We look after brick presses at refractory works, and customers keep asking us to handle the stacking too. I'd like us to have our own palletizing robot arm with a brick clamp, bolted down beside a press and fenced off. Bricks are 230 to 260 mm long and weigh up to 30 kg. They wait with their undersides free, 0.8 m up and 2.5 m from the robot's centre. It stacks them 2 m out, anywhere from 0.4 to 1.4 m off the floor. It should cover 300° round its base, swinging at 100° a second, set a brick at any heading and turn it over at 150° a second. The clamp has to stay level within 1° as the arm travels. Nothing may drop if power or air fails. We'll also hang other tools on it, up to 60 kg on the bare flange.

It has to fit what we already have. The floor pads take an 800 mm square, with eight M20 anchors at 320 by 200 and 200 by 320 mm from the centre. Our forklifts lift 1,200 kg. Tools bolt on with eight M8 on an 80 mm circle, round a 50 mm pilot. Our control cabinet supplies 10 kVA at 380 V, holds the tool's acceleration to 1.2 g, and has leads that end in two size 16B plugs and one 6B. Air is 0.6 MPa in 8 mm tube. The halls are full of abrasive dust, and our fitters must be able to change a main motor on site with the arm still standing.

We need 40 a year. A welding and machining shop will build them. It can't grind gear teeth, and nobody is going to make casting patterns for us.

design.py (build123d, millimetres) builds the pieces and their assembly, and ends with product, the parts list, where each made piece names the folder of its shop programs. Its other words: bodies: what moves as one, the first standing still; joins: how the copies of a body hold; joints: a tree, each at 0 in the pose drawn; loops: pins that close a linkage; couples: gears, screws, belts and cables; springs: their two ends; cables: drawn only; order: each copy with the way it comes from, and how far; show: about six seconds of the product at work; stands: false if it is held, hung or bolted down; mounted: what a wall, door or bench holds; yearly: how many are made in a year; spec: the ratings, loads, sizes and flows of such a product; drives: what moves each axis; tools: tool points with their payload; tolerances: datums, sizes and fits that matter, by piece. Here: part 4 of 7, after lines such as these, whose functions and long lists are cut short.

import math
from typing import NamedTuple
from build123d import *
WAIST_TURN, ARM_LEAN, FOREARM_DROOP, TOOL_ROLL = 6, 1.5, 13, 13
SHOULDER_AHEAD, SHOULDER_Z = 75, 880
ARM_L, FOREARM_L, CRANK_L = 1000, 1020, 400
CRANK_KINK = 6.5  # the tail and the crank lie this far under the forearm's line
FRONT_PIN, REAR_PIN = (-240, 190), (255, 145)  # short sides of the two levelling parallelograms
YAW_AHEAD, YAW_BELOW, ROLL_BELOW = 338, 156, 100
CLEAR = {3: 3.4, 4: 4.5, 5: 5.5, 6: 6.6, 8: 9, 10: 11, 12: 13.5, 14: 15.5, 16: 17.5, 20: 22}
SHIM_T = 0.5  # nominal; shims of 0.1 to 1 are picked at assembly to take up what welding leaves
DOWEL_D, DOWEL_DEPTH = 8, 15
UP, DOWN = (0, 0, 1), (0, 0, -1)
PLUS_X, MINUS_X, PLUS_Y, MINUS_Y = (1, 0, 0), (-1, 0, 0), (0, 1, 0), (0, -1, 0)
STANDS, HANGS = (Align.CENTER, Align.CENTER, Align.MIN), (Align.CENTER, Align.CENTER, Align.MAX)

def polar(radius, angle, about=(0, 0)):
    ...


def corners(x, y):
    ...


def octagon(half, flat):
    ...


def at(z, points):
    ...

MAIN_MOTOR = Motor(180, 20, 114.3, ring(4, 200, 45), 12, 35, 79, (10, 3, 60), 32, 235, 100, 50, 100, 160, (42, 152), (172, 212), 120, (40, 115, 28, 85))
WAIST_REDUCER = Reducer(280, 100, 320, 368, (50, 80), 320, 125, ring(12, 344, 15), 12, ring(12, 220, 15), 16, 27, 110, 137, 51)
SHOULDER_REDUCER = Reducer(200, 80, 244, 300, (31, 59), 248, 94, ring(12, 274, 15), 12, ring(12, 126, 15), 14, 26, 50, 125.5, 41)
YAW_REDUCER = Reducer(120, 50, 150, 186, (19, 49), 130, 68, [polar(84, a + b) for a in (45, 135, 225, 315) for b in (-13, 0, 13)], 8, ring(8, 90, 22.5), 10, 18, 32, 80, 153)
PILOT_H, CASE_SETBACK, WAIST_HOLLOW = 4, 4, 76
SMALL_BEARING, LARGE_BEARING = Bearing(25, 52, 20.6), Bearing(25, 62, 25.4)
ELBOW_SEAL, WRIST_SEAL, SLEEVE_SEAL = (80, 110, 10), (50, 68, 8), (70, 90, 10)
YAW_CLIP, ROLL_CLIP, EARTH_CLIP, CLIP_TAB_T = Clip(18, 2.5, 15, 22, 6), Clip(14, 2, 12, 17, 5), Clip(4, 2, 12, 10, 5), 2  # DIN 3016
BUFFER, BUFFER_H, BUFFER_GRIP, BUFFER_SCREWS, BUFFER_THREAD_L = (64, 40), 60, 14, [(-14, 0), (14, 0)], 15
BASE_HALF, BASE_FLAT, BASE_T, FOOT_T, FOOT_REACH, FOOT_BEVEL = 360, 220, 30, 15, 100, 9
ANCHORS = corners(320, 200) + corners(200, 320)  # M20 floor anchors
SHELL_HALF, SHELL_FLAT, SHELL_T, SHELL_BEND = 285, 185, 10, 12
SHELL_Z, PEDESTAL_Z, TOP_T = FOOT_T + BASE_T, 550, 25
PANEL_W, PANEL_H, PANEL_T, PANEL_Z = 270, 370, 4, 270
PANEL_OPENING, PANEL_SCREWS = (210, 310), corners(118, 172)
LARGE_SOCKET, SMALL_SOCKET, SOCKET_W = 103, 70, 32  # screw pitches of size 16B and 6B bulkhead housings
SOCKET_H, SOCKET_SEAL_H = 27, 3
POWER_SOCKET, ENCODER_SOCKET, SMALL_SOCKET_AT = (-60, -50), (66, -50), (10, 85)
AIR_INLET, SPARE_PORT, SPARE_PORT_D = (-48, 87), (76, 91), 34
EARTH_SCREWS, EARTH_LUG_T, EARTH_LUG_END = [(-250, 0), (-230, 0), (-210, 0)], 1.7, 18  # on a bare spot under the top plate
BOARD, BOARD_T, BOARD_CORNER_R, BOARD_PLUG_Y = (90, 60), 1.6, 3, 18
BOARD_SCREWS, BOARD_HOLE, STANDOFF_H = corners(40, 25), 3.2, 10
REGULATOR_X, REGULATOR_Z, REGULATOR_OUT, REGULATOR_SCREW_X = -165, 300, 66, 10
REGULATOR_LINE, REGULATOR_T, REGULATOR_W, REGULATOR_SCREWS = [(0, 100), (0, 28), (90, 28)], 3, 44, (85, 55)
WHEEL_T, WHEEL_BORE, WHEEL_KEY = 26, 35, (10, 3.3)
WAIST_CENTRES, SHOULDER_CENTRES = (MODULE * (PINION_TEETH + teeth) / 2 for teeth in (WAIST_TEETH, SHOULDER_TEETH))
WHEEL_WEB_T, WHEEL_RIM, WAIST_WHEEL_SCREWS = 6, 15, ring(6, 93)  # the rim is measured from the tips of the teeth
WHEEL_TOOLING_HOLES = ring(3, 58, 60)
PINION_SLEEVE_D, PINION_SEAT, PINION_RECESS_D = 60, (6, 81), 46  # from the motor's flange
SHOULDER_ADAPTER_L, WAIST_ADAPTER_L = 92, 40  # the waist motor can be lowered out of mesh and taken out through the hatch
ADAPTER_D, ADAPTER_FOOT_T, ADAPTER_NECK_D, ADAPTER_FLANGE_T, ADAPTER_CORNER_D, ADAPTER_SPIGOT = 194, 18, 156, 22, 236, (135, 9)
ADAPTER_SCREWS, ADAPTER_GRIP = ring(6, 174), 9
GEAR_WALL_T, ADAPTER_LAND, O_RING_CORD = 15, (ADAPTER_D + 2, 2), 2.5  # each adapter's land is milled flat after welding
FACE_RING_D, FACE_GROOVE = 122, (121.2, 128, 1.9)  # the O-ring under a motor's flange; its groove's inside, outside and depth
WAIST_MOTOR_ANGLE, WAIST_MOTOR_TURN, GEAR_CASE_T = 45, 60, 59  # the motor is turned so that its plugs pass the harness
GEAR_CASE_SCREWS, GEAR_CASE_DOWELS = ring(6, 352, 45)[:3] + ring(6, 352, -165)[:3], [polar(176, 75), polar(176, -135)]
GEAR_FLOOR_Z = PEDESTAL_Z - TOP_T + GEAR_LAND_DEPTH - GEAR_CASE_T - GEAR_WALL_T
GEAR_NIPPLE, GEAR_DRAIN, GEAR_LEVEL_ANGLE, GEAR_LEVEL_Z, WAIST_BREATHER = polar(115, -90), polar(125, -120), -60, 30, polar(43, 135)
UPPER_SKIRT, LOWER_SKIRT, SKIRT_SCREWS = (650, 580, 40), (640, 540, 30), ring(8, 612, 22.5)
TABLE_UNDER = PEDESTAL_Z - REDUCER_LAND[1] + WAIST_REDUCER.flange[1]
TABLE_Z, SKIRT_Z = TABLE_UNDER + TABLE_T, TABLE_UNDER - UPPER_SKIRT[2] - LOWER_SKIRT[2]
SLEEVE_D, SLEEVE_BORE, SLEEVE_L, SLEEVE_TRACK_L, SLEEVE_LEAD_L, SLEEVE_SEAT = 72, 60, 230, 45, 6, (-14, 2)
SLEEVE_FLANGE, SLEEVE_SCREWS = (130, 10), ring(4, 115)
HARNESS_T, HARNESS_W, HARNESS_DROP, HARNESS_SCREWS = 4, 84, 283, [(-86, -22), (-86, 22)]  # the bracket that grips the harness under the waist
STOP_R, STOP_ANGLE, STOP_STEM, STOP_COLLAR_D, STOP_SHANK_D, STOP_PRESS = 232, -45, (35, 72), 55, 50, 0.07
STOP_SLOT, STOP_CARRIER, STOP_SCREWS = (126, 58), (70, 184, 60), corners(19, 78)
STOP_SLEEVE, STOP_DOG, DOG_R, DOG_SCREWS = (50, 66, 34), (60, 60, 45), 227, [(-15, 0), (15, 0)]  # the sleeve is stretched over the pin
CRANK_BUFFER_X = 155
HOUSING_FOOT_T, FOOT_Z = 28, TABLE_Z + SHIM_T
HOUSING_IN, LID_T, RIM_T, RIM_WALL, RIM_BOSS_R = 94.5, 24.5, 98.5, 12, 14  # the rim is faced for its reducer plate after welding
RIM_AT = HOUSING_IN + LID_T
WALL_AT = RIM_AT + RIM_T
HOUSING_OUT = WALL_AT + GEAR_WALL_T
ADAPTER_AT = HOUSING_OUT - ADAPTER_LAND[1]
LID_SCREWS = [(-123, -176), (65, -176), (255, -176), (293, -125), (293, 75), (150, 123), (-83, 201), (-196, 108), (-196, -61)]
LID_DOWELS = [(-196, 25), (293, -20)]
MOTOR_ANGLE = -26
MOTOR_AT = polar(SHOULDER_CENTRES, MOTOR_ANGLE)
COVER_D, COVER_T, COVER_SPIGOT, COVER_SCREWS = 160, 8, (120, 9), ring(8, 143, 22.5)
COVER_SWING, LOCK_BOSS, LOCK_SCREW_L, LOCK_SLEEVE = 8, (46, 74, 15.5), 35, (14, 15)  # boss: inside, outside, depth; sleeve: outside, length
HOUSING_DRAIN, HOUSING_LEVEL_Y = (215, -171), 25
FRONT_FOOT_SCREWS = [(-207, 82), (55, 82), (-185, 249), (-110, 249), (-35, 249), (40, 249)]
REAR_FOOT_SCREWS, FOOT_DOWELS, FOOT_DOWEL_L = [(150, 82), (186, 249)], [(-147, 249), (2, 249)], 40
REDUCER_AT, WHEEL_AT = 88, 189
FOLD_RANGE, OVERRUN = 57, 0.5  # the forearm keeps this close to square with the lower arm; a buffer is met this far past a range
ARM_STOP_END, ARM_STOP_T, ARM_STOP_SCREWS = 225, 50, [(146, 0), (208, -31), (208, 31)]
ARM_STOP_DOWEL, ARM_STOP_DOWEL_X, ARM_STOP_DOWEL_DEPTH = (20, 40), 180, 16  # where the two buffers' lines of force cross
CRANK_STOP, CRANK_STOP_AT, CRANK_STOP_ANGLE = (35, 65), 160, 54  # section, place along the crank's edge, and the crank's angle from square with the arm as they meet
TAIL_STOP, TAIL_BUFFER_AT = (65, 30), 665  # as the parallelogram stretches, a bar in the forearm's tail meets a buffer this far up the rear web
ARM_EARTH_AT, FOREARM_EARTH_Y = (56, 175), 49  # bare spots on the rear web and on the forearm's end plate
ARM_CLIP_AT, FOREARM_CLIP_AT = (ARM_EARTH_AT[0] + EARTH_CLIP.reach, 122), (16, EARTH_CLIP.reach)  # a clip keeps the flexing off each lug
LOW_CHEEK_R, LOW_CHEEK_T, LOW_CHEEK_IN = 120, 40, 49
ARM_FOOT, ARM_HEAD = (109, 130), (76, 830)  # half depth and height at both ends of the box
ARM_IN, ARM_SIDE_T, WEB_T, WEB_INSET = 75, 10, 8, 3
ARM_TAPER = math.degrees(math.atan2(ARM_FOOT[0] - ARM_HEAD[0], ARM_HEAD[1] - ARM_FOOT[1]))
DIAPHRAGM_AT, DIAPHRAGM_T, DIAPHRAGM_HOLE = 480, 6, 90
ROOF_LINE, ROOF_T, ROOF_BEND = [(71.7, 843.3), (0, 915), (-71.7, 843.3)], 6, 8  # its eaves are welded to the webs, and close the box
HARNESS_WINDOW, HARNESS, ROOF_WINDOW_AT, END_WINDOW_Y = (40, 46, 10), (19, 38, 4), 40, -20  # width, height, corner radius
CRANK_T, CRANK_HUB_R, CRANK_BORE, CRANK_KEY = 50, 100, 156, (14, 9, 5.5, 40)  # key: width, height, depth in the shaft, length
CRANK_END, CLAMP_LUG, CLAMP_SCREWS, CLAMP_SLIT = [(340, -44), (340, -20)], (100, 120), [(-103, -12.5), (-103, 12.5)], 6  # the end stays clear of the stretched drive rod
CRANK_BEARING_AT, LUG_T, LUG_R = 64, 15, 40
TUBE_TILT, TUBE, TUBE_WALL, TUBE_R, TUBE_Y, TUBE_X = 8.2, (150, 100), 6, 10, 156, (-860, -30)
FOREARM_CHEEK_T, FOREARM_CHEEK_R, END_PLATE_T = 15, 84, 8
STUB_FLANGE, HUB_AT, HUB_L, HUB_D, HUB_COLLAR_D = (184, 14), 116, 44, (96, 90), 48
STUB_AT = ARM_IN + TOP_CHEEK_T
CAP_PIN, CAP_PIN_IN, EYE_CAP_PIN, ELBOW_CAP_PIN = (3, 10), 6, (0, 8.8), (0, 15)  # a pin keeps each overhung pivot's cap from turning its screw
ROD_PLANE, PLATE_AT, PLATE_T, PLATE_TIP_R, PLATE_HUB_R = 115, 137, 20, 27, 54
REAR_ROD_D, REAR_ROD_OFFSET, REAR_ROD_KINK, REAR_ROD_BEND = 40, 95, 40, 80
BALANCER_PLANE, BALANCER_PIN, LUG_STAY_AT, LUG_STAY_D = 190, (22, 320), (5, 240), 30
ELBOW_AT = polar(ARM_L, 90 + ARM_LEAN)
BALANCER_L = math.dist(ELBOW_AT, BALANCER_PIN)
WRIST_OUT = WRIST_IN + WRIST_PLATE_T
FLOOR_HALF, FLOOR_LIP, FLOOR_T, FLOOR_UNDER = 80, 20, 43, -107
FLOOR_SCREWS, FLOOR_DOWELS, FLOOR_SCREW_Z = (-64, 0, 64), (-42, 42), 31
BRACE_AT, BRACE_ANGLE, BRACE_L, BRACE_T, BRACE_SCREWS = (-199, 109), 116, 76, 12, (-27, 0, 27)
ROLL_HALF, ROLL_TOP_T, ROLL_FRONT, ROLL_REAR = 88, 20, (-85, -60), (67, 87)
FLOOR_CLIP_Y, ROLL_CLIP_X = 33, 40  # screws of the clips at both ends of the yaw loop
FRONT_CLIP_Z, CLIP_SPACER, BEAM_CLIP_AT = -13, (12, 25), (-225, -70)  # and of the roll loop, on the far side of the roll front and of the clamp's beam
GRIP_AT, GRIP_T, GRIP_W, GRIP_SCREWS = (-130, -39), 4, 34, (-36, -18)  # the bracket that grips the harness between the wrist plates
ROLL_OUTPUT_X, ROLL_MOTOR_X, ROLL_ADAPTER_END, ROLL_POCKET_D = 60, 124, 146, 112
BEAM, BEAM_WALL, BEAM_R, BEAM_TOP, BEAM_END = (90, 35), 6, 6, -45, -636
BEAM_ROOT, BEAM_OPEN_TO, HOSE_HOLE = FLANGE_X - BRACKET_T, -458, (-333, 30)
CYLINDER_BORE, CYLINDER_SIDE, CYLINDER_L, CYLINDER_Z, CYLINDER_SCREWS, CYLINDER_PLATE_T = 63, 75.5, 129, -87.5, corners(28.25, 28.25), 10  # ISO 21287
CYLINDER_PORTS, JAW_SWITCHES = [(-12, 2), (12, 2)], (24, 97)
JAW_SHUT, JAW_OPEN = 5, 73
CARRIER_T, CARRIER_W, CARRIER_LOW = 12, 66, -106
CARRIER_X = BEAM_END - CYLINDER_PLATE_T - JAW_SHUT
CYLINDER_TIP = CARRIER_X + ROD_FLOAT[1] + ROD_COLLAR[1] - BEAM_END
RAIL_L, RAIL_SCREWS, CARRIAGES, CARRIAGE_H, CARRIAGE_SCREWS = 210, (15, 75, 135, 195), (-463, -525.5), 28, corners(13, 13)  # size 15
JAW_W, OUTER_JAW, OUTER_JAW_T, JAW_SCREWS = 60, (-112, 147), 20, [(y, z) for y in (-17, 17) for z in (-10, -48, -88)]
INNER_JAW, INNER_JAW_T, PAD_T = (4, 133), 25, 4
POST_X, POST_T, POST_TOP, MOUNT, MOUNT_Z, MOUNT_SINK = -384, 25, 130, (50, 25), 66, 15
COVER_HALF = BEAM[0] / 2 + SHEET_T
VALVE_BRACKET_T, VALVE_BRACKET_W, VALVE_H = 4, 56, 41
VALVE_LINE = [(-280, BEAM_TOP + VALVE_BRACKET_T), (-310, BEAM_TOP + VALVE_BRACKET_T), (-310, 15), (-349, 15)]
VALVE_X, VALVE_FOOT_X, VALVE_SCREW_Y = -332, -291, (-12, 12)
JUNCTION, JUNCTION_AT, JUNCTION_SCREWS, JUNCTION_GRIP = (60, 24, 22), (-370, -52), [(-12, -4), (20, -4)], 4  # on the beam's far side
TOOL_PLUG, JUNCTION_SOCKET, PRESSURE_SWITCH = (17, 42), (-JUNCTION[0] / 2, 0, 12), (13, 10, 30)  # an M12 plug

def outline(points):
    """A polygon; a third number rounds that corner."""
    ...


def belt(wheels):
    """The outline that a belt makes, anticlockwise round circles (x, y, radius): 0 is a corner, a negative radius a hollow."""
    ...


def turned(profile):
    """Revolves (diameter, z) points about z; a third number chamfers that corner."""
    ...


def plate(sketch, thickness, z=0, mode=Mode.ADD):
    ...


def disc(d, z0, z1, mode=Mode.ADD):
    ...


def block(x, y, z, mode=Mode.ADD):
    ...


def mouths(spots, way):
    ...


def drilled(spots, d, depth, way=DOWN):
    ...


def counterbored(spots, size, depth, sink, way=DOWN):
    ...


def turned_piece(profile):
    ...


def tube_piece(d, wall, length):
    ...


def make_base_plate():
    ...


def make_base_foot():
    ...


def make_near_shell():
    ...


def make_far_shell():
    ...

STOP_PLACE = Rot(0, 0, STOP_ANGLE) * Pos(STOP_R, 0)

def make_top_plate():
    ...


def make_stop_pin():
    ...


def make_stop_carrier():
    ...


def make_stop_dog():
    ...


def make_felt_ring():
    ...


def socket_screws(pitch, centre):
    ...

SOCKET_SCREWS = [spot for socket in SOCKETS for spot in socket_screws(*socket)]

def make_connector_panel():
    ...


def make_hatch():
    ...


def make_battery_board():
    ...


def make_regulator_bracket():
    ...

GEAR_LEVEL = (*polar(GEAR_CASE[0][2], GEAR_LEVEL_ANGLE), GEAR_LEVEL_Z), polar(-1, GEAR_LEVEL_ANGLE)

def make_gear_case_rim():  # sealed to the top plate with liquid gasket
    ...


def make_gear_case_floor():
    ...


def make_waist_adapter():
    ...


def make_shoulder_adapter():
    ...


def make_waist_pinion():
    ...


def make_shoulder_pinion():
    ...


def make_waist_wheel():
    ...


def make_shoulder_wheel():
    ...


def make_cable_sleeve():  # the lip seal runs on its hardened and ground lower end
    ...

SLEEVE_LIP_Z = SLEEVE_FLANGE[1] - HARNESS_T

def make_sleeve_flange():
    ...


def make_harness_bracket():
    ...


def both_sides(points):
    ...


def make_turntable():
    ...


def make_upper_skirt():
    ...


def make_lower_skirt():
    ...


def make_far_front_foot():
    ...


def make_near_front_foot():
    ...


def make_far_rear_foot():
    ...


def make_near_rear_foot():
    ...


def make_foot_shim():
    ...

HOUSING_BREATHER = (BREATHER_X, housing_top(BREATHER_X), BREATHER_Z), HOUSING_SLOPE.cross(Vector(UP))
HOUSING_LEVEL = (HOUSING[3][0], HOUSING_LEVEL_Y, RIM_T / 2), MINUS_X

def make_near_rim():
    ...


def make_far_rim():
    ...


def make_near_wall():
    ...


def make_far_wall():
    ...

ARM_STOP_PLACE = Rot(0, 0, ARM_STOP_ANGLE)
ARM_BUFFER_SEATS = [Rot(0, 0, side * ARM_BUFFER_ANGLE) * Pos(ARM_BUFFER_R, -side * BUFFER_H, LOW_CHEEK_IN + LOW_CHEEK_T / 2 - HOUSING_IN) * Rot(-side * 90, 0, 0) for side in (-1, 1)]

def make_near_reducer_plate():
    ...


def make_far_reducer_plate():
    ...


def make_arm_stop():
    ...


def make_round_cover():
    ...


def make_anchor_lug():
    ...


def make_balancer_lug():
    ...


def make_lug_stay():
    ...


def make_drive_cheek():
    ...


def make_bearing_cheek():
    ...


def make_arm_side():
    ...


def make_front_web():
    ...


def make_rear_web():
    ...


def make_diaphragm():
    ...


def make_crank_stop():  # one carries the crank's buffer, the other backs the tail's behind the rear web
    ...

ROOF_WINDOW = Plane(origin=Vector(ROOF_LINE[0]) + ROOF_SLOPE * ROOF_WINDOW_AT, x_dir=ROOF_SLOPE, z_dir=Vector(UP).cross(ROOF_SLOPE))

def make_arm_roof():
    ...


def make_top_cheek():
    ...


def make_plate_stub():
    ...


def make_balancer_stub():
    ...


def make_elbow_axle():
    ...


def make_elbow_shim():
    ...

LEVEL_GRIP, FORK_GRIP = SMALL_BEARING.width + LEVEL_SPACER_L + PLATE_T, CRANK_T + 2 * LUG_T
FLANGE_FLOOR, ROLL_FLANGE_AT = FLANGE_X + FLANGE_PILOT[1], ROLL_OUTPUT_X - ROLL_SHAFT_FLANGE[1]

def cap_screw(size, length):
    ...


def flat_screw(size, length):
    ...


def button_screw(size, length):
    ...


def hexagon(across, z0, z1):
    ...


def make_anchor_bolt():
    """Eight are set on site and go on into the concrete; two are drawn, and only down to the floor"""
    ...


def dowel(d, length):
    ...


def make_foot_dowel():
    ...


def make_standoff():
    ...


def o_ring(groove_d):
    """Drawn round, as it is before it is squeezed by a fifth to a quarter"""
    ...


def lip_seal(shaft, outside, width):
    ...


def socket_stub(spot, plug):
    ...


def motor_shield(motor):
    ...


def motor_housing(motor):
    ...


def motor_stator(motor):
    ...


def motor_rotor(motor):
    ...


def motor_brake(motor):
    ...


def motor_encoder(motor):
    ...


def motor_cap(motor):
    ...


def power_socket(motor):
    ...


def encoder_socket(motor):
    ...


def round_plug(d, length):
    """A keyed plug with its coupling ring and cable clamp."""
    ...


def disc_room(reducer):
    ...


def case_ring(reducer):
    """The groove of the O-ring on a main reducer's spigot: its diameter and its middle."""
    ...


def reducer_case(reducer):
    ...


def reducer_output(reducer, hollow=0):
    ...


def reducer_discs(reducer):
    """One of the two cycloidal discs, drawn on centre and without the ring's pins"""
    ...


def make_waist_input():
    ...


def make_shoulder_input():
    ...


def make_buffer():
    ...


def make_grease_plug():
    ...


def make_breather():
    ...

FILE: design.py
def socket_housing(pitch):
    with BuildPart() as housing:
        with BuildSketch():
            RectangleRounded(SOCKET_W + 11, pitch + 10, 5)
        extrude(amount=4)
        with BuildSketch():
            RectangleRounded(SOCKET_W + 11, pitch - 9, 5)
        extrude(amount=SOCKET_H)
        with BuildSketch():
            RectangleRounded(SOCKET_W + 2, pitch - 19, 2)
        extrude(amount=SOCKET_H, mode=Mode.SUBTRACT)
        for end in (-1, 1):  # locking levers
            block((-8, 8), (end * (pitch / 2 - 4.5), end * (pitch / 2 + 11)), (17, 22))
        drilled(at(4, socket_screws(pitch, (0, 0))), CLEAR[4], 4)
    return housing.part


def socket_seal(pitch):
    with BuildPart() as seal:
        with BuildSketch():
            RectangleRounded(SOCKET_W + 10, pitch - 10, 5)
            RectangleRounded(SOCKET_W + 2, pitch - 19, 2, mode=Mode.SUBTRACT)
        extrude(amount=SOCKET_SEAL_H)
        fillet(seal.edges().group_by(Axis.Z)[-1], 1)
    return seal.part


def insert_block(pitch, code):
    """A coding pin stands in one corner, so that only its own lead goes on."""
    for width, length, z, height in ((SOCKET_W + 2, pitch - 19, -12, 32), (SOCKET_W - 8, pitch - 28, 0, 33)):
        plate(outline([(*corner, 2) for corner in corners(width / 2, length / 2)]), height, z)
    with Locations((*corners(SOCKET_W / 2 - 1.5, pitch / 2 - 12.5)[code], 0)):
        Cylinder(1.5, 33, align=STANDS)


def socket_insert(pitch, columns, rows, code):
    with BuildPart() as insert:
        insert_block(pitch, code)
        with Locations((0, 0, 33)):
            with GridLocations(22 / columns, 8, columns, rows):
                Cylinder(1.8, 6, align=HANGS, mode=Mode.SUBTRACT)
    return insert.part


def make_power_insert():
    """Pins in a shroud: the cabinet's live lead ends in sockets."""
    with BuildPart() as insert:
        insert_block(LARGE_SOCKET, 1)
        with BuildSketch(Plane.XY.offset(33)):
            RectangleRounded(SOCKET_W - 11, LARGE_SOCKET - 31, 1)
        extrude(amount=-12, mode=Mode.SUBTRACT)
        for middle, spacing, columns, rows, d in ((9, (10, 9), 2, 6, 4), (-27, (4.5, 4.5), 4, 4, 1.6)):
            with Locations((0, middle, 21)):
                with GridLocations(*spacing, columns, rows):
                    Cylinder(d / 2, 10, align=STANDS)
    return insert.part


def make_earth_lug():
    """The screw stands on the origin, and the wire leaves along +x."""
    with BuildPart() as lug:
        plate(belt([(0, 0, 5), (12, -2.75, 0), (12, 2.75, 0)]), EARTH_LUG_T)
        with Locations(*mouths([(EARTH_LUG_END, 0, 2.8)], MINUS_X)):
            Cylinder(2.7, 8, align=HANGS)
        drilled([(EARTH_LUG_END, 0, 2.8)], 3.8, 8, MINUS_X)
        drilled([(0, 0, EARTH_LUG_T)], 6.4, EARTH_LUG_T)
    return lug.part


def clip_middle(clip):
    return -clip.reach, 0, clip.bore / 2 + clip.wall


def cable_clip(clip):
    """Its screw stands on the origin; the cables run along y."""
    with BuildPart() as band:
        block((-clip.reach, clip.screw + 2), (-clip.width / 2, clip.width / 2), (0, CLIP_TAB_T))
        with Locations(*mouths([clip_middle(clip)], PLUS_Y)):
            Cylinder(clip.bore / 2 + clip.wall, clip.width)
            Cylinder(clip.bore / 2, clip.width, mode=Mode.SUBTRACT)
        drilled([(0, 0, CLIP_TAB_T)], clip.screw + 0.4, CLIP_TAB_T)
    return band.part

def make_junction_box():
    with BuildPart() as box:
        Box(*JUNCTION, align=STANDS)
        fillet(box.edges().filter_by(Axis.Z), 3)
        counterbored(at(JUNCTION[2], JUNCTION_SCREWS), 4, JUNCTION[2], JUNCTION[2] - JUNCTION_GRIP)
        socket_stub(JUNCTION_SOCKET, TOOL_PLUG)
    return box.part


def make_air_inlet():
    with BuildPart() as union:
        disc(14, -PANEL_T - 22, 30)
        hexagon(19, 0, 12)
        disc(8, -PANEL_T - 22, 30, Mode.SUBTRACT)
        disc(11, 24, 30, Mode.SUBTRACT)
        disc(12, 24, 26, Mode.SUBTRACT)
    return union.part


def make_air_inlet_nut():
    with BuildPart() as nut:
        hexagon(19, 0, 5)
        disc(14, 0, 5, Mode.SUBTRACT)
    return nut.part


def make_air_inlet_collar():
    return turned_piece([(8, -6), (12, -6, 0.5), (12, -4), (11, -4), (11, 0), (17, 0), (17, 7, 1.5), (8, 7)])


def make_port_plug():
    return turned_piece([(0, -PANEL_T - 3), (SPARE_PORT_D, -PANEL_T - 3), (SPARE_PORT_D + 1, -PANEL_T), (SPARE_PORT_D, -PANEL_T), (SPARE_PORT_D, 0), (SPARE_PORT_D + 4, 0), (SPARE_PORT_D + 2, 1.5), (0, 1.5)])


def make_hose_grommet():
    d, bore = HOSE_HOLE[1], HOSE_HOLE[1] - 5
    return turned_piece([(bore, -BEAM_WALL - 1.2, 0.5), (d + 3, -BEAM_WALL - 1.2, 0.5), (d + 3, -BEAM_WALL), (d, -BEAM_WALL), (d, 0), (d + 3, 0), (d + 3, 1.2, 0.5), (bore, 1.2, 0.5)])


def cable_clamp(wall, window=HARNESS_WINDOW, opening=HARNESS):
    """A split rubber insert that grips the harness where it passes a wall."""
    with BuildPart() as insert:
        with BuildSketch():
            RectangleRounded(*window)
        extrude(amount=wall)
        with BuildSketch(Plane.XY.offset(-2), Plane.XY.offset(wall)):
            RectangleRounded(window[0] + 3, window[1] + 3, window[2] + 1.5)
        extrude(amount=2)
        with BuildSketch(Plane.XY.offset(-2)):
            RectangleRounded(*opening)
        extrude(amount=wall + 4, mode=Mode.SUBTRACT)
    return insert.part


def make_waist_cable_clamp():
    """A split rubber insert, drawn with one opening for all the lines that it grips"""
    bore, flange = SLEEVE_BORE - 5, SLEEVE_BORE + 4
    return turned_piece([(bore, -2, 1), (flange, -2), (flange, 0), (SLEEVE_BORE, 0), (SLEEVE_BORE, HARNESS_T), (flange, HARNESS_T), (flange, HARNESS_T + 2), (bore, HARNESS_T + 2, 1)])


def make_regulator():
    """Its neck's shoulder lies on z = 0; the ports lie along x."""
    with BuildPart() as regulator:
        block((-25, 25), (-25, 25), (-52, 0))
        chamfer(regulator.edges().filter_by(Axis.Z), 5)
        turned([(0, 0), (30, 0), (30, 14), (29, 14), (29, 50, 4), (0, 50)])
        turned([(0, -118), (44, -118, 6), (46, -52), (0, -52)])
        with Locations(*mouths([(0, 25, -27)], MINUS_Y)):  # gauge
            Cylinder(21, 16, align=STANDS)
        drilled([(0, 41, -27)], 37, 1.5, MINUS_Y)
        for side in (-1, 1):
            drilled([(side * 25, 0, -27)], 20, 2, (-side, 0, 0))
            drilled([(side * 25, 0, -27)], 8, 12, (-side, 0, 0))
    return regulator.part


def make_regulator_nut():
    with BuildPart() as nut:
        turned([(30, 0), (44, 0), (44, 8, 1), (30, 8)])
    return nut.part


def make_cylinder_body():
    """The front face lies on z = 0, the body at +z, both ports in the rear face."""
    with BuildPart() as body:
        plate(outline(octagon(CYLINDER_SIDE / 2, CYLINDER_SIDE / 2 - 4)), CYLINDER_L)
        disc(16.1, 0, 15, Mode.SUBTRACT)
        disc(CYLINDER_BORE, 15, CYLINDER_L - 16, Mode.SUBTRACT)
        drilled(at(0, CYLINDER_SCREWS), 8, 14, UP)
        for z in JAW_SWITCHES:
            block((CYLINDER_SIDE / 2 - 5, CYLINDER_SIDE / 2), (-14, -10), (z - 20, z + 20), Mode.SUBTRACT)
        with Locations(*at(CYLINDER_L, CYLINDER_PORTS)):
            Cylinder(6, 14, align=STANDS)
    return body.part


def make_jaw_switch():
    with BuildPart() as switch:
        block((CYLINDER_SIDE / 2 - 5, CYLINDER_SIDE / 2), (-14, -10), (-11, 11))
    return switch.part


def make_cylinder_rod():
    with BuildPart() as rod:
        turned([(0, CYLINDER_TIP), (16, CYLINDER_TIP, 0.5), (16, 15 + JAW_OPEN), (CYLINDER_BORE - 0.1, 15 + JAW_OPEN), (CYLINDER_BORE - 0.1, 33 + JAW_OPEN), (0, 33 + JAW_OPEN)])
        drilled([(0, 0, CYLINDER_TIP)], 10, 16, UP)
    return rod.part


def make_rail():
    with BuildPart() as rail:
        block((0, RAIL_L), (-7.5, 7.5), (0, 15))
        for side in (-1, 1):
            block((0, RAIL_L), (side * 5.5, side * 7.5), (6, 10), Mode.SUBTRACT)
        drilled([(x, 0, 15) for x in RAIL_SCREWS], 4.5, 15)
        drilled([(x, 0, 15) for x in RAIL_SCREWS], 7.5, 5.3)
    return rail.part


def make_carriage():
    with BuildPart() as carriage:
        block((-19.7, 19.7), (-17, 17), (4.3, CARRIAGE_H))
        block((-30.7, 30.7), (-16.5, 16.5), (4.3, CARRIAGE_H - 1))
        block((-31, 31), (-7.55, 7.55), (0, 15.05), Mode.SUBTRACT)
        for side in (-1, 1):
            block((-30.7, 30.7), (side * 5.55, side * 8), (6.05, 9.95))
        drilled(at(CARRIAGE_H, CARRIAGE_SCREWS), 4, 5)
    return carriage.part


def make_valve_body():
    with BuildPart() as body:
        block((-14, 18), (-26, 34), (0, VALVE_H))
        drilled([(0, y, VALVE_H) for y in VALVE_SCREW_Y], 4.3, VALVE_H)
    return body.part


def make_valve_coil():
    with BuildPart() as coil:
        block((-13, 15), (-46, -26), (2, 31))
        chamfer(coil.edges().filter_by(Axis.Y), 4)
    return coil.part


def make_valve_plug():
    with BuildPart() as plug:
        block((-14, 16), (-45, -27), (31, 54))
        chamfer(plug.edges().filter_by(Axis.X).group_by(Axis.Z)[-1], 5)
    return plug.part


def make_coil_nut():
    return turned_piece([(0, 0), (16, 0), (16, 5), (9, 5), (9, 9, 1), (0, 9)])


def make_valve_silencer():
    with BuildPart() as silencer:
        hexagon(12, 0, 5)
        turned([(0, 5), (12, 5), (6, 24), (0, 24)])
    return silencer.part


def make_pressure_switch():
    """Its stem goes into a push-in fitting, whose mouth lies on z = 0."""
    with BuildPart() as switch:
        turned([(0, -10), (6, -10, 0.5), (6, 3), (0, 3)])
        with Locations((0, 0, 3)):
            Box(*PRESSURE_SWITCH, align=STANDS)
    return switch.part


def push_in_fitting(tube, length):
    return turned_piece([(0, 0), (tube + 7, 0), (tube + 7, length, 1), (tube, length), (tube, length - 10), (0, length - 10)])


# ================================================================ frames; in the arm's plane x points back, y up and z to the near side
FLIP, ALONG_X, FACING_X = Rot(180, 0, 0), Rot(0, 90, 0), Location(Plane.YZ)
WORLD, TABLE = Location(), Rot(0, 0, WAIST_TURN)
SHOULDER = TABLE * Pos(-SHOULDER_AHEAD, 0, SHOULDER_Z) * Rot(90, 0, 0)
ARM = SHOULDER * Rot(0, 0, ARM_LEAN)
ARM_TOP = ARM * Pos(0, ARM_L)
ELBOW = SHOULDER * Pos(*ELBOW_AT)
FOREARM = ELBOW * Rot(0, 0, FOREARM_DROOP + TUBE_TILT)
WRIST = ELBOW * Pos(*polar(FOREARM_L, 180 + FOREARM_DROOP))
CRANK = SHOULDER * Rot(0, 0, FOREARM_DROOP - CRANK_KINK)
YAW = WRIST * Pos(-YAW_AHEAD, -YAW_BELOW) * Rot(-90, 0, 0)
ROLL = YAW * Pos(0, 0, -ROLL_BELOW) * FACING_X
TOOL = YAW * Pos(0, 0, -ROLL_BELOW) * Rot(TOOL_ROLL, 0, 0)
TOOL_FACE = TOOL * FACING_X
PANEL = Location(Plane((-SHELL_HALF, 0, PANEL_Z), x_dir=MINUS_Y, z_dir=MINUS_X))
HATCH = Rot(0, 0, 180) * PANEL
REGULATOR_BRACKET = Pos(REGULATOR_X, SHELL_HALF, REGULATOR_Z) * FACING_X
REGULATOR = Pos(REGULATOR_X, SHELL_HALF + REGULATOR_OUT, REGULATOR_Z + REGULATOR_LINE[1][1])
GEAR_FLOOR = Rot(0, 0, WAIST_MOTOR_ANGLE) * Pos(0, 0, GEAR_FLOOR_Z)
REAR_WEB = ARM * Location(Plane((ARM_FOOT[0] - WEB_INSET, ARM_FOOT[1]), x_dir=UP, z_dir=polar(1, 180 + ARM_TAPER)))
STOP_PIN, DOG = STOP_PLACE * Pos(0, 0, PEDESTAL_Z - TOP_T), TABLE * Rot(0, 0, STOP_ANGLE + 180) * Pos(DOG_R, 0, TABLE_UNDER)
ARM_STOP_SEAT = SHOULDER * ARM_STOP_PLACE * Pos(0, 0, HOUSING_IN)
CRANK_EDGE = math.degrees(math.atan2(*CRANK_END[1][::-1]) + math.acos(CRANK_HUB_R / math.hypot(*CRANK_END[1])))  # the way that the crank's upper edge faces
CRANK_STOP_FACE = ARM * Rot(0, 0, CRANK_STOP_ANGLE + CRANK_EDGE) * Pos(CRANK_HUB_R + BUFFER_H, -CRANK_STOP_AT)
TAIL_BUFFER = REAR_WEB * Location(Plane((0, TAIL_BUFFER_AT), x_dir=PLUS_Y, z_dir=DOWN))
TAIL_STOP_FACE = ELBOW * Rot(0, 0, FOREARM_DROOP + FOLD_RANGE + OVERRUN) * ARM_TOP.inverse() * TAIL_BUFFER * Pos(0, 0, BUFFER_H)
JUNCTION_BOX = TOOL * Location(Plane((JUNCTION_AT[0], BEAM[0] / 2, JUNCTION_AT[1]), x_dir=MINUS_X, z_dir=PLUS_Y))
VALVE = TOOL * Pos(VALVE_X, 0, VALVE_LINE[-1][1])
CYLINDER = TOOL_FACE * Pos(0, CYLINDER_Z, BEAM_END)


def placed(piece, places):
    return [place * piece for place in places]


def outward(frame, z, spot=(0, 0)):
    """A place whose z points away from the frame's middle plane."""
    return frame * Pos(*spot, z) * (FLIP if z < 0 else WORLD)


def pair(frame, z, spot=(0, 0)):
    return [outward(frame, z, spot), outward(frame, -z, spot)]


def side_plates(frame, z, thickness):
    return [frame * Pos(0, 0, z), frame * Pos(0, 0, -z - thickness)]


def over(frames, z, spots=((0, 0),)):
    return [frame * Pos(*spot, z) for frame in frames for spot in spots]


def under(frames, z, spots=((0, 0),)):
    return [place * FLIP for place in over(frames, z, spots)]


def across(origin, angle):
    """A plate that stands across the arm's plane; its x runs at the angle."""
    return Location(Plane(origin, x_dir=polar(1, angle), z_dir=polar(1, angle - 90)))


def port(frame, spot, way):
    """The mouth of a hole, with z pointing out of it."""
    return frame * mouths([spot], way)[0]


def rim_ports(spot, way):
    return [port(SHOULDER, (*spot[:2], side * (RIM_AT + spot[2])), way) for side in (1, -1)]


def rod_ends(frame, length):
    return [frame, frame * Pos(length, 0) * Rot(0, 0, 180)]


# The three main drives, in the order waist, lower arm, crank
GEARING = SHOULDER * Rot(0, 0, MOTOR_ANGLE)
ADAPTERS = [GEAR_FLOOR * Pos(WAIST_CENTRES, 0, ADAPTER_LAND[1]) * Rot(0, 0, WAIST_MOTOR_TURN) * FLIP, *pair(SHOULDER, ADAPTER_AT, MOTOR_AT)]
MOTORS = over(ADAPTERS[:1], WAIST_ADAPTER_L) + over(ADAPTERS[1:], SHOULDER_ADAPTER_L)
ROTORS = [MOTORS[0] * Rot(0, 0, WAIST_MOTOR_TURN), *pair(GEARING, ADAPTER_AT + SHOULDER_ADAPTER_L, (SHOULDER_CENTRES, 0))]
PINIONS = under(ROTORS, 0)
WAIST_CASE = Pos(0, 0, TABLE_UNDER) * FLIP
WAIST_OUTPUT, WAIST_INPUT = TABLE * WAIST_CASE, Rot(0, 0, WAIST_MOTOR_ANGLE) * WAIST_CASE
WAIST_WHEEL = WAIST_INPUT * Pos(0, 0, WAIST_REDUCER.input_end - PILOT_H + WHEEL_T) * FLIP
SHOULDER_CASES, SHOULDER_OUTPUTS = pair(SHOULDER, REDUCER_AT), [outward(ARM, REDUCER_AT), outward(CRANK, -REDUCER_AT)]
COVERS, FEET = pair(SHOULDER, HOUSING_OUT), TABLE * Pos(0, 0, FOOT_Z)
CRANK_SHAFT = CRANK * Pos(0, 0, -REDUCER_AT)
# Buffers: lower arm forward and back, forearm up, parallelogram folded and stretched
BUFFERS = [*(ARM_STOP_SEAT * place for place in ARM_BUFFER_SEATS), TABLE * Pos(CRANK_BUFFER_X, 0, TABLE_Z), CRANK_STOP_FACE * Location(Plane((0, 0, 0), x_dir=PLUS_Y, z_dir=MINUS_X)), TAIL_BUFFER]
FOREARM_END = FOREARM * across((TUBE_X[1] + END_PLATE_T, TUBE_Y), 90)
EARTH_CLIPS = [REAR_WEB * Location(Plane(ARM_CLIP_AT, x_dir=PLUS_X, z_dir=DOWN)), FOREARM_END * Pos(*FOREARM_CLIP_AT) * Rot(0, 0, 90)]
# Earth lugs: three in the pedestal, then the lower arm's and the forearm's
EARTHS = [*(Pos(*spot, PEDESTAL_Z - TOP_T) * Rot(0, 0, 90) * FLIP for spot in EARTH_SCREWS), REAR_WEB * Location(Plane(ARM_EARTH_AT, x_dir=MINUS_Y, z_dir=DOWN)),
          FOREARM_END * Pos(FOREARM_EARTH_Y, 0) * Rot(0, 0, 180)]
# Drains, then level plugs, through which the shoulders are filled too; each in the order waist, lower arm, crank
GREASE_PLUGS = over([port(GEAR_FLOOR, GEAR_DRAIN, UP), *under(pair(SHOULDER, HOUSING_IN, HOUSING_DRAIN), 0), port(GEAR_FLOOR * Pos(0, 0, GEAR_WALL_T), *GEAR_LEVEL), *rim_ports(*HOUSING_LEVEL)], -0.5)
BREATHERS = [TABLE * Pos(*WAIST_BREATHER, TABLE_Z + SLEEVE_FLANGE[1]), *rim_ports(*HOUSING_BREATHER)]

# The two wrist drives, yaw and roll
YAW_MOTOR_AT = YAW_REDUCER.flange[1] + FLOOR_T
WRIST_MOTORS = [YAW * Pos(0, 0, YAW_MOTOR_AT) * Rot(0, 0, 180), ROLL * Pos(0, 0, ROLL_MOTOR_X) * Rot(0, 0, 180)]
ROLL_CASE, ROLL_OUTPUT = over([ROLL, TOOL_FACE], ROLL_OUTPUT_X)
SPARE_PLUGS = [YAW * Pos(-142, -36, 8) * Rot(10, 10, 0), YAW * Pos(-150, -84, -16) * Rot(10, 8, 0)]
CLIPS = [YAW * Location(Plane((FLOOR_HALF, FLOOR_CLIP_Y, YAW_REDUCER.flange[1] + FLOOR_SCREW_Z), x_dir=MINUS_Y, z_dir=PLUS_X)),
         YAW * Location(Plane((ROLL_CLIP_X, ROLL_HALF, -ROLL_TOP_T / 2), x_dir=MINUS_X, z_dir=PLUS_Y))]
ROLL_CLIPS = [ROLL * Location(Plane((ROLL_HALF + CLIP_SPACER[1], FRONT_CLIP_Z, sum(ROLL_FRONT) / 2), x_dir=PLUS_Y, z_dir=PLUS_X)),
              TOOL * Location(Plane((BEAM_CLIP_AT[0], COVER_HALF, BEAM_CLIP_AT[1]), x_dir=DOWN, z_dir=PLUS_Y))]
GRIP = WRIST * Pos(*GRIP_AT) * Rot(90, 0, 0)
BRACE = WRIST * across(BRACE_AT, BRACE_ANGLE) * Pos(0, 0, -BRACE_T / 2)

# Rods; an eye's x points along its rod
UPPER_EYES = rod_ends(ELBOW * Pos(*FRONT_PIN, ROD_PLANE) * Rot(0, 0, 180 + FOREARM_DROOP), FOREARM_L)
REAR_ROD = SHOULDER * Pos(*REAR_PIN, ROD_PLANE) * Rot(0, 0, ARM_LEAN)
REAR_EYES = [REAR_ROD * Rot(0, 0, 90 - REAR_ROD_KINK), REAR_ROD * Pos(0, ARM_L) * Rot(0, 0, REAR_ROD_KINK - 90)]
DRIVE_EYES = rod_ends(CRANK * Pos(CRANK_L, 0) * Rot(0, 0, 90 + ARM_LEAN + CRANK_KINK - FOREARM_DROOP), ARM_L)
BALANCER_ANGLE = math.degrees(math.atan2(BALANCER_PIN[1] - ELBOW_AT[1], BALANCER_PIN[0] - ELBOW_AT[0]))
BALANCER_EYES = rod_ends(outward(ELBOW * Rot(0, 0, BALANCER_ANGLE), -BALANCER_PLANE), BALANCER_L)
BALANCER = BALANCER_EYES[0] * ALONG_X
SMALL_EYES, LARGE_EYES = UPPER_EYES + REAR_EYES, DRIVE_EYES + BALANCER_EYES
LEVEL_PINS, FORK_PINS = [UPPER_EYES[0], *REAR_EYES], [*DRIVE_EYES, BALANCER_EYES[1] * FLIP]
SMALL_HALF, LARGE_HALF = SMALL_BEARING.width / 2, LARGE_BEARING.width / 2
EYE_CAPS, ELBOW_CAP_SEAT = [outward(WRIST, ROD_PLANE + SMALL_HALF, FRONT_PIN), outward(ARM_TOP, -BALANCER_PLANE - LARGE_HALF)], outward(ARM_TOP, HUB_AT + HUB_L)
CAP_PINS = over(EYE_CAPS, -CAP_PIN_IN, [EYE_CAP_PIN]) + over([ELBOW_CAP_SEAT], -CAP_PIN_IN, [ELBOW_CAP_PIN])
END_WASHERS = [*over(PINIONS, PINION_SEAT[1] - 1), *pair(SHOULDER, WHEEL_AT + WHEEL_T - 1), *over(LEVEL_PINS, LEVEL_GRIP - SMALL_HALF), *over(FORK_PINS, FORK_GRIP / 2),
               outward(WRIST, -WRIST_OUT, FRONT_PIN), outward(TOOL_FACE, FLANGE_FLOOR + 1)]

INNER_JAW_X, OUTER_JAW_X = POST_X - MOUNT[1] - INNER_JAW_T, CARRIER_X - CARRIER_T - OUTER_JAW_T
PAD_H = INNER_JAW[1] - INNER_JAW[0]
VALVE_PORTS = [VALVE * Pos(18, 4, 12) * ALONG_X, *(VALVE * Pos(x, 34, z) * Rot(-90, 0, 0) for x, z in ((-6, 18), (10, 18), (2, 33)))]  # supply, shut, open, and a gauge port on the shut line


def disc_places(outputs, reducer):
    low, high = disc_room(reducer)
    return [output * Pos(0, 0, z) for output in outputs for z in (low, (low + high) / 2 + 1)]


def plug_places(motors, socket):
    return [motor * Pos(*socket) * Rot(0, -90, 0) for motor in motors]


if __name__ == "__main__":
    assembly = Compound(children=[
        # pedestal
        Pos(0, 0, FOOT_T) * make_base_plate(),  # Base plate-1
        *placed(make_base_foot(), [Rot(0, 0, 90 * k) for k in range(4)]),  # Base foot
        Pos(0, 0, SHELL_Z) * Rot(0, 0, 180) * make_near_shell(),  # Near shell-1
        Pos(0, 0, SHELL_Z) * make_far_shell(),  # Far shell-1
        Pos(0, 0, PEDESTAL_Z - TOP_T) * make_top_plate(),  # Top plate-1
        STOP_PIN * make_stop_carrier(),  # Stop carrier-1
        STOP_PIN * make_stop_pin(),  # Stop pin-1
        STOP_PIN * Pos(0, 0, TOP_T + 4) * tube_piece(STOP_SLEEVE[0], (STOP_SLEEVE[0] - STOP_SLEEVE[2]) / 2, STOP_SLEEVE[1]),  # Stop sleeve-1
        *placed(cap_screw(16, 80), under([STOP_PIN], -STOP_CARRIER[2], STOP_SCREWS)),  # Stop pin screw
        Pos(0, 0, PEDESTAL_Z) * make_felt_ring(),  # Felt ring-1
        *placed(make_anchor_bolt(), over([WORLD], SHELL_Z, ANCHORS[1:3])),  # Anchor bolt
        PANEL * make_connector_panel(),  # Connector panel-1
        HATCH * make_hatch(),  # Hatch-1
        *placed(button_screw(5, 12), over([PANEL, HATCH], PANEL_T, PANEL_SCREWS)),  # Panel screw
        PANEL * Pos(*POWER_SOCKET, PANEL_T) * socket_housing(LARGE_SOCKET),  # Power socket housing-1
        PANEL * Pos(*POWER_SOCKET, PANEL_T + SOCKET_H) * socket_seal(LARGE_SOCKET),  # Power socket seal-1
        PANEL * Pos(*POWER_SOCKET, PANEL_T) * make_power_insert(),  # Power socket insert-1
        PANEL * Pos(*ENCODER_SOCKET, PANEL_T) * socket_housing(LARGE_SOCKET),  # Large socket housing-1
        PANEL * Pos(*ENCODER_SOCKET, PANEL_T + SOCKET_H) * socket_seal(LARGE_SOCKET),  # Large socket seal-1
        PANEL * Pos(*ENCODER_SOCKET, PANEL_T) * socket_insert(LARGE_SOCKET, 4, 8, 3),  # Large socket insert-1
        PANEL * Pos(*SMALL_SOCKET_AT, PANEL_T) * socket_housing(SMALL_SOCKET),  # Small socket housing-1
        PANEL * Pos(*SMALL_SOCKET_AT, PANEL_T + SOCKET_H) * socket_seal(SMALL_SOCKET),  # Small socket seal-1
        PANEL * Pos(*SMALL_SOCKET_AT, PANEL_T) * socket_insert(SMALL_SOCKET, 2, 5, 0),  # Small socket insert-1
        *placed(cap_screw(4, 8), over([PANEL], PANEL_T + 4, SOCKET_SCREWS)),  # Socket screw
        PANEL * Pos(*AIR_INLET, PANEL_T) * make_air_inlet(),  # Air inlet-1
        PANEL * Pos(*AIR_INLET, PANEL_T + 30) * make_air_inlet_collar(),  # Air inlet collar-1
        PANEL * Pos(*AIR_INLET) * FLIP * make_air_inlet_nut(),  # Air inlet nut-1
        PANEL * Pos(*SPARE_PORT, PANEL_T) * make_port_plug(),  # Port plug-1
        *placed(make_earth_lug(), EARTHS),  # Earth lug
        *placed(cap_screw(6, 10), over(EARTHS, EARTH_LUG_T)),  # Earth screw
        *placed(cable_clip(EARTH_CLIP), EARTH_CLIPS),  # Earth clip
        *placed(cap_screw(5, 12), over(EARTH_CLIPS, CLIP_TAB_T)),  # Earth clip screw with thread lock
        *placed(make_standoff(), under([HATCH], 0, BOARD_SCREWS)),  # Standoff
        outward(HATCH, -STANDOFF_H) * make_battery_board(),  # Battery board-1
        *placed(cap_screw(3, 6), under([HATCH], -STANDOFF_H - BOARD_T, BOARD_SCREWS)),  # Board screw
        REGULATOR_BRACKET * make_regulator_bracket(),  # Regulator bracket-1
        *placed(cap_screw(5, 12), [REGULATOR_BRACKET * Pos(REGULATOR_T, y, REGULATOR_SCREW_X) * ALONG_X for y in REGULATOR_SCREWS]),  # Regulator screw
        REGULATOR * make_regulator(),  # Filter regulator-1
        REGULATOR * Pos(0, 0, REGULATOR_T) * make_regulator_nut(),  # Regulator nut-1
        # waist drive
        WAIST_CASE * reducer_case(WAIST_REDUCER),  # Waist reducer case-1
        WAIST_CASE * Pos(0, 0, case_ring(WAIST_REDUCER)[1]) * o_ring(case_ring(WAIST_REDUCER)[0]),  # Waist case O-ring-1
        WAIST_OUTPUT * reducer_output(WAIST_REDUCER, WAIST_HOLLOW),  # Waist reducer output-1
        *placed(reducer_discs(WAIST_REDUCER), disc_places([WAIST_OUTPUT], WAIST_REDUCER)),  # Waist reducer disc
        WAIST_INPUT * make_waist_input(),  # Waist reducer input-1
        *placed(cap_screw(12, 50), under([WAIST_CASE], WAIST_REDUCER.flange[0], WAIST_REDUCER.case_screws)),  # Waist case screw
        WAIST_WHEEL * make_waist_wheel(),  # Waist wheel-1
        *placed(cap_screw(6, 25), under([WAIST_WHEEL], 7, WAIST_WHEEL_SCREWS)),  # Waist wheel screw
        GEAR_FLOOR * make_gear_case_floor(),  # Gear case floor-1
        GEAR_FLOOR * Pos(0, 0, GEAR_WALL_T) * make_gear_case_rim(),  # Gear case rim-1
        GEAR_FLOOR * lip_seal(*SLEEVE_SEAL),  # Sleeve seal-1
        *placed(cap_screw(8, 90), under([GEAR_FLOOR], 0, GEAR_CASE_SCREWS)),  # Gear case screw
        *placed(dowel(DOWEL_D, 28), over([GEAR_FLOOR], GEAR_WALL_T + GEAR_CASE_T - DOWEL_DEPTH, GEAR_CASE_DOWELS)),  # Gear case dowel
        GEAR_FLOOR * Rot(90, 0, 0) * make_harness_bracket(),  # Harness bracket-1
        *placed(cap_screw(6, 12), under([GEAR_FLOOR], -HARNESS_T, HARNESS_SCREWS)),  # Harness screw with thread sealant
        *placed(make_waist_cable_clamp(), [GEAR_FLOOR * Pos(0, 0, -HARNESS_DROP), TABLE * Pos(0, 0, TABLE_Z + SLEEVE_LIP_Z)]),  # Waist cable clamp
        # motors of the three main axes
        ADAPTERS[0] * make_waist_adapter(),  # Waist adapter-1
        *placed(make_shoulder_adapter(), ADAPTERS[1:]),  # Shoulder adapter
        *placed(o_ring(FACE_RING_D), over(MOTORS, O_RING_CORD / 2 - FACE_GROOVE[2])),  # Flange O-ring
        *placed(o_ring(ADAPTER_SPIGOT[0] - 4), over(ADAPTERS, -4.8)),  # Adapter O-ring
        *placed(cap_screw(8, 20), over(ADAPTERS, ADAPTER_GRIP, ADAPTER_SCREWS)),  # Adapter screw with thread sealant
        *placed(motor_shield(MAIN_MOTOR), MOTORS),  # Main motor shield
        *placed(motor_housing(MAIN_MOTOR), MOTORS),  # Main motor housing
        *placed(motor_stator(MAIN_MOTOR), MOTORS),  # Main motor stator
        *placed(motor_rotor(MAIN_MOTOR), ROTORS),  # Main motor rotor
        *placed(motor_brake(MAIN_MOTOR), MOTORS),  # Main motor brake
        *placed(motor_encoder(MAIN_MOTOR), MOTORS),  # Main motor encoder
        *placed(motor_cap(MAIN_MOTOR), MOTORS),  # Main motor cap
        *placed(round_plug(*MAIN_MOTOR.plug[:2]), plug_places(MOTORS, power_socket(MAIN_MOTOR))),  # Main power plug
        *placed(round_plug(*MAIN_MOTOR.plug[2:]), plug_places(MOTORS, encoder_socket(MAIN_MOTOR))),  # Main encoder plug

        *placed(cap_screw(12, 35), over(MOTORS, MAIN_MOTOR.flange_t, MAIN_MOTOR.screws)),  # Main motor screw
        PINIONS[0] * make_waist_pinion(),  # Waist pinion-1
        *placed(make_shoulder_pinion(), PINIONS[1:]),  # Shoulder pinion
        *placed(make_grease_plug(), GREASE_PLUGS),  # Grease plug
        *placed(make_breather(), BREATHERS),  # Breather
        # turntable
        TABLE * Pos(0, 0, TABLE_UNDER) * make_turntable(),  # Turntable-1
        DOG * make_stop_dog(),  # Stop dog-1
        *placed(cap_screw(16, 70), under([DOG], -STOP_DOG[2], DOG_SCREWS)),  # Dog screw
        TABLE * Pos(0, 0, TABLE_UNDER - UPPER_SKIRT[2]) * make_upper_skirt(),  # Upper skirt-1
        TABLE * Pos(0, 0, SKIRT_Z) * make_lower_skirt(),  # Lower skirt-1
        *placed(flat_screw(8, 80), under([TABLE], SKIRT_Z, SKIRT_SCREWS)),  # Skirt screw
        *placed(cap_screw(16, 35), over([TABLE], TABLE_Z - 17, WAIST_REDUCER.output_screws)),  # Turntable screw
        TABLE * Pos(0, 0, TABLE_Z) * make_sleeve_flange(),  # Sleeve flange-1
        TABLE * Pos(0, 0, TABLE_Z + SLEEVE_SEAT[1] - SLEEVE_L) * make_cable_sleeve(),  # Cable sleeve-1
        *placed(cap_screw(6, 20), over([TABLE], TABLE_Z + SLEEVE_FLANGE[1], SLEEVE_SCREWS)),  # Sleeve screw
        # shoulder housings
        *placed(make_foot_shim(), [FEET * FLIP, FEET * Pos(0, 0, -SHIM_T)]),  # Foot shim
        FEET * make_near_front_foot(),  # Near front foot-1
        FEET * make_far_front_foot(),  # Far front foot-1
        FEET * make_near_rear_foot(),  # Near rear foot-1
        FEET * make_far_rear_foot(),  # Far rear foot-1
        *placed(cap_screw(12, 50), over([FEET], HOUSING_FOOT_T, both_sides(FRONT_FOOT_SCREWS + REAR_FOOT_SCREWS))),  # Foot screw
        *placed(make_foot_dowel(), over([TABLE], TABLE_Z - DOWEL_DEPTH, both_sides(FOOT_DOWELS))),  # Foot dowel
        SHOULDER * Pos(0, 0, RIM_AT) * make_near_rim(),  # Near rim-1
        SHOULDER * Pos(0, 0, -RIM_AT) * make_far_rim(),  # Far rim-1
        SHOULDER * Pos(0, 0, WALL_AT) * make_near_wall(),  # Near wall-1
        SHOULDER * Pos(0, 0, -WALL_AT) * make_far_wall(),  # Far wall-1
        SHOULDER * Pos(0, 0, PLATE_AT) * make_anchor_lug(),  # Anchor lug-1
        *placed(make_balancer_lug(), side_plates(SHOULDER * Pos(0, 0, -BALANCER_PLANE), CRANK_T / 2, LUG_T)),  # Balancer lug
        SHOULDER * Pos(*LUG_STAY_AT, -BALANCER_PLANE) * make_lug_stay(),  # Lug stay-1
        SHOULDER * Pos(0, 0, HOUSING_IN) * make_near_reducer_plate(),  # Near reducer plate-1
        SHOULDER * Pos(0, 0, -HOUSING_IN) * make_far_reducer_plate(),  # Far reducer plate-1
        *placed(cap_screw(10, 30), under([SHOULDER], HOUSING_IN + 11, LID_SCREWS) + over([SHOULDER], -HOUSING_IN - 11, LID_SCREWS)),  # Reducer plate screw
        *placed(dowel(DOWEL_D, 28), under([SHOULDER], RIM_AT + DOWEL_DEPTH, LID_DOWELS) + over([SHOULDER], -RIM_AT - DOWEL_DEPTH, LID_DOWELS)),  # Reducer plate dowel
        *placed(reducer_case(SHOULDER_REDUCER), SHOULDER_CASES),  # Shoulder reducer case
        *placed(o_ring(case_ring(SHOULDER_REDUCER)[0]), over(SHOULDER_CASES, case_ring(SHOULDER_REDUCER)[1])),  # Shoulder case O-ring
        *placed(reducer_output(SHOULDER_REDUCER), SHOULDER_OUTPUTS),  # Shoulder reducer output
        *placed(reducer_discs(SHOULDER_REDUCER), disc_places(SHOULDER_OUTPUTS, SHOULDER_REDUCER)),  # Shoulder reducer disc
        *placed(make_shoulder_input(), pair(GEARING, REDUCER_AT)),  # Shoulder reducer input
        *placed(cap_screw(12, 40), over(SHOULDER_CASES, SHOULDER_REDUCER.flange[1], SHOULDER_REDUCER.case_screws)),  # Shoulder case screw
        *placed(make_shoulder_wheel(), pair(GEARING, WHEEL_AT)),  # Shoulder wheel
        *placed(make_round_cover(), COVERS),  # Round cover
        *placed(tube_piece(LOCK_SLEEVE[0], (LOCK_SLEEVE[0] - CLEAR[8]) / 2, LOCK_SLEEVE[1]), over(COVERS, COVER_T, WHEEL_TOOLING_HOLES)),  # Lock sleeve
        *placed(cap_screw(8, LOCK_SCREW_L), over(COVERS, COVER_T + LOCK_SLEEVE[1], WHEEL_TOOLING_HOLES)),  # Lock screw with thread sealant
        *placed(o_ring(COVER_SPIGOT[0] - 4), over(COVERS, -4.8)),  # Cover O-ring
        *placed(cap_screw(5, 12), over(COVERS, COVER_T - 5, COVER_SCREWS)),  # Round cover screw with thread sealant
        ARM_STOP_SEAT * make_arm_stop(),  # Arm stop-1
        *placed(cap_screw(12, 65), under([ARM_STOP_SEAT], -ARM_STOP_T, ARM_STOP_SCREWS)),  # Arm stop screw
        ARM_STOP_SEAT * Pos(ARM_STOP_DOWEL_X, 0, ARM_STOP_DOWEL_DEPTH - 1) * FLIP * dowel(*ARM_STOP_DOWEL),  # Arm stop dowel-1
        *placed(make_buffer(), BUFFERS),  # Buffer
        *placed(cap_screw(6, 25), over(BUFFERS[:4], BUFFER_GRIP, BUFFER_SCREWS)),  # Buffer screw with thread lock
        *placed(cap_screw(6, 35), over([TAIL_BUFFER], BUFFER_GRIP, BUFFER_SCREWS)),  # Tail buffer screw with thread lock
        # lower arm
        ARM * Pos(0, 0, LOW_CHEEK_IN) * make_drive_cheek(),  # Drive cheek-1
        ARM * Pos(0, 0, -LOW_CHEEK_IN - LOW_CHEEK_T) * make_bearing_cheek(),  # Bearing cheek-1
        *placed(make_arm_side(), side_plates(ARM, ARM_IN, ARM_SIDE_T)),  # Arm side
        ARM * Location(Plane((WEB_INSET - ARM_FOOT[0], ARM_FOOT[1]), x_dir=DOWN, z_dir=polar(1, -ARM_TAPER))) * make_front_web(),  # Front web-1
        REAR_WEB * make_rear_web(),  # Rear web-1
        ARM * across((0, DIAPHRAGM_AT), 180) * make_diaphragm(),  # Diaphragm-1
        *placed(make_crank_stop(), [CRANK_STOP_FACE, REAR_WEB * Pos(0, TAIL_BUFFER_AT, WEB_T) * Rot(0, -90, 0)]),  # Crank stop
        ARM * make_arm_roof(),  # Arm roof-1
        ARM * ROOF_WINDOW.location * cable_clamp(ROOF_T),  # Arm cable clamp-1
        *placed(make_top_cheek(), over([ARM_TOP, ARM_TOP * Rot(0, 180, 0)], ARM_IN)),  # Top cheek
        *placed(cap_screw(14, 45), under([ARM], LOW_CHEEK_IN + 15, SHOULDER_REDUCER.output_screws)),  # Arm screw
        *placed(make_elbow_shim(), pair(ARM_TOP, STUB_AT)),  # Elbow shim
        ARM_TOP * make_plate_stub(),  # Plate stub-1
        ARM_TOP * FLIP * make_balancer_stub(),  # Balancer stub-1
        ARM_TOP * make_elbow_axle(),  # Elbow axle-1
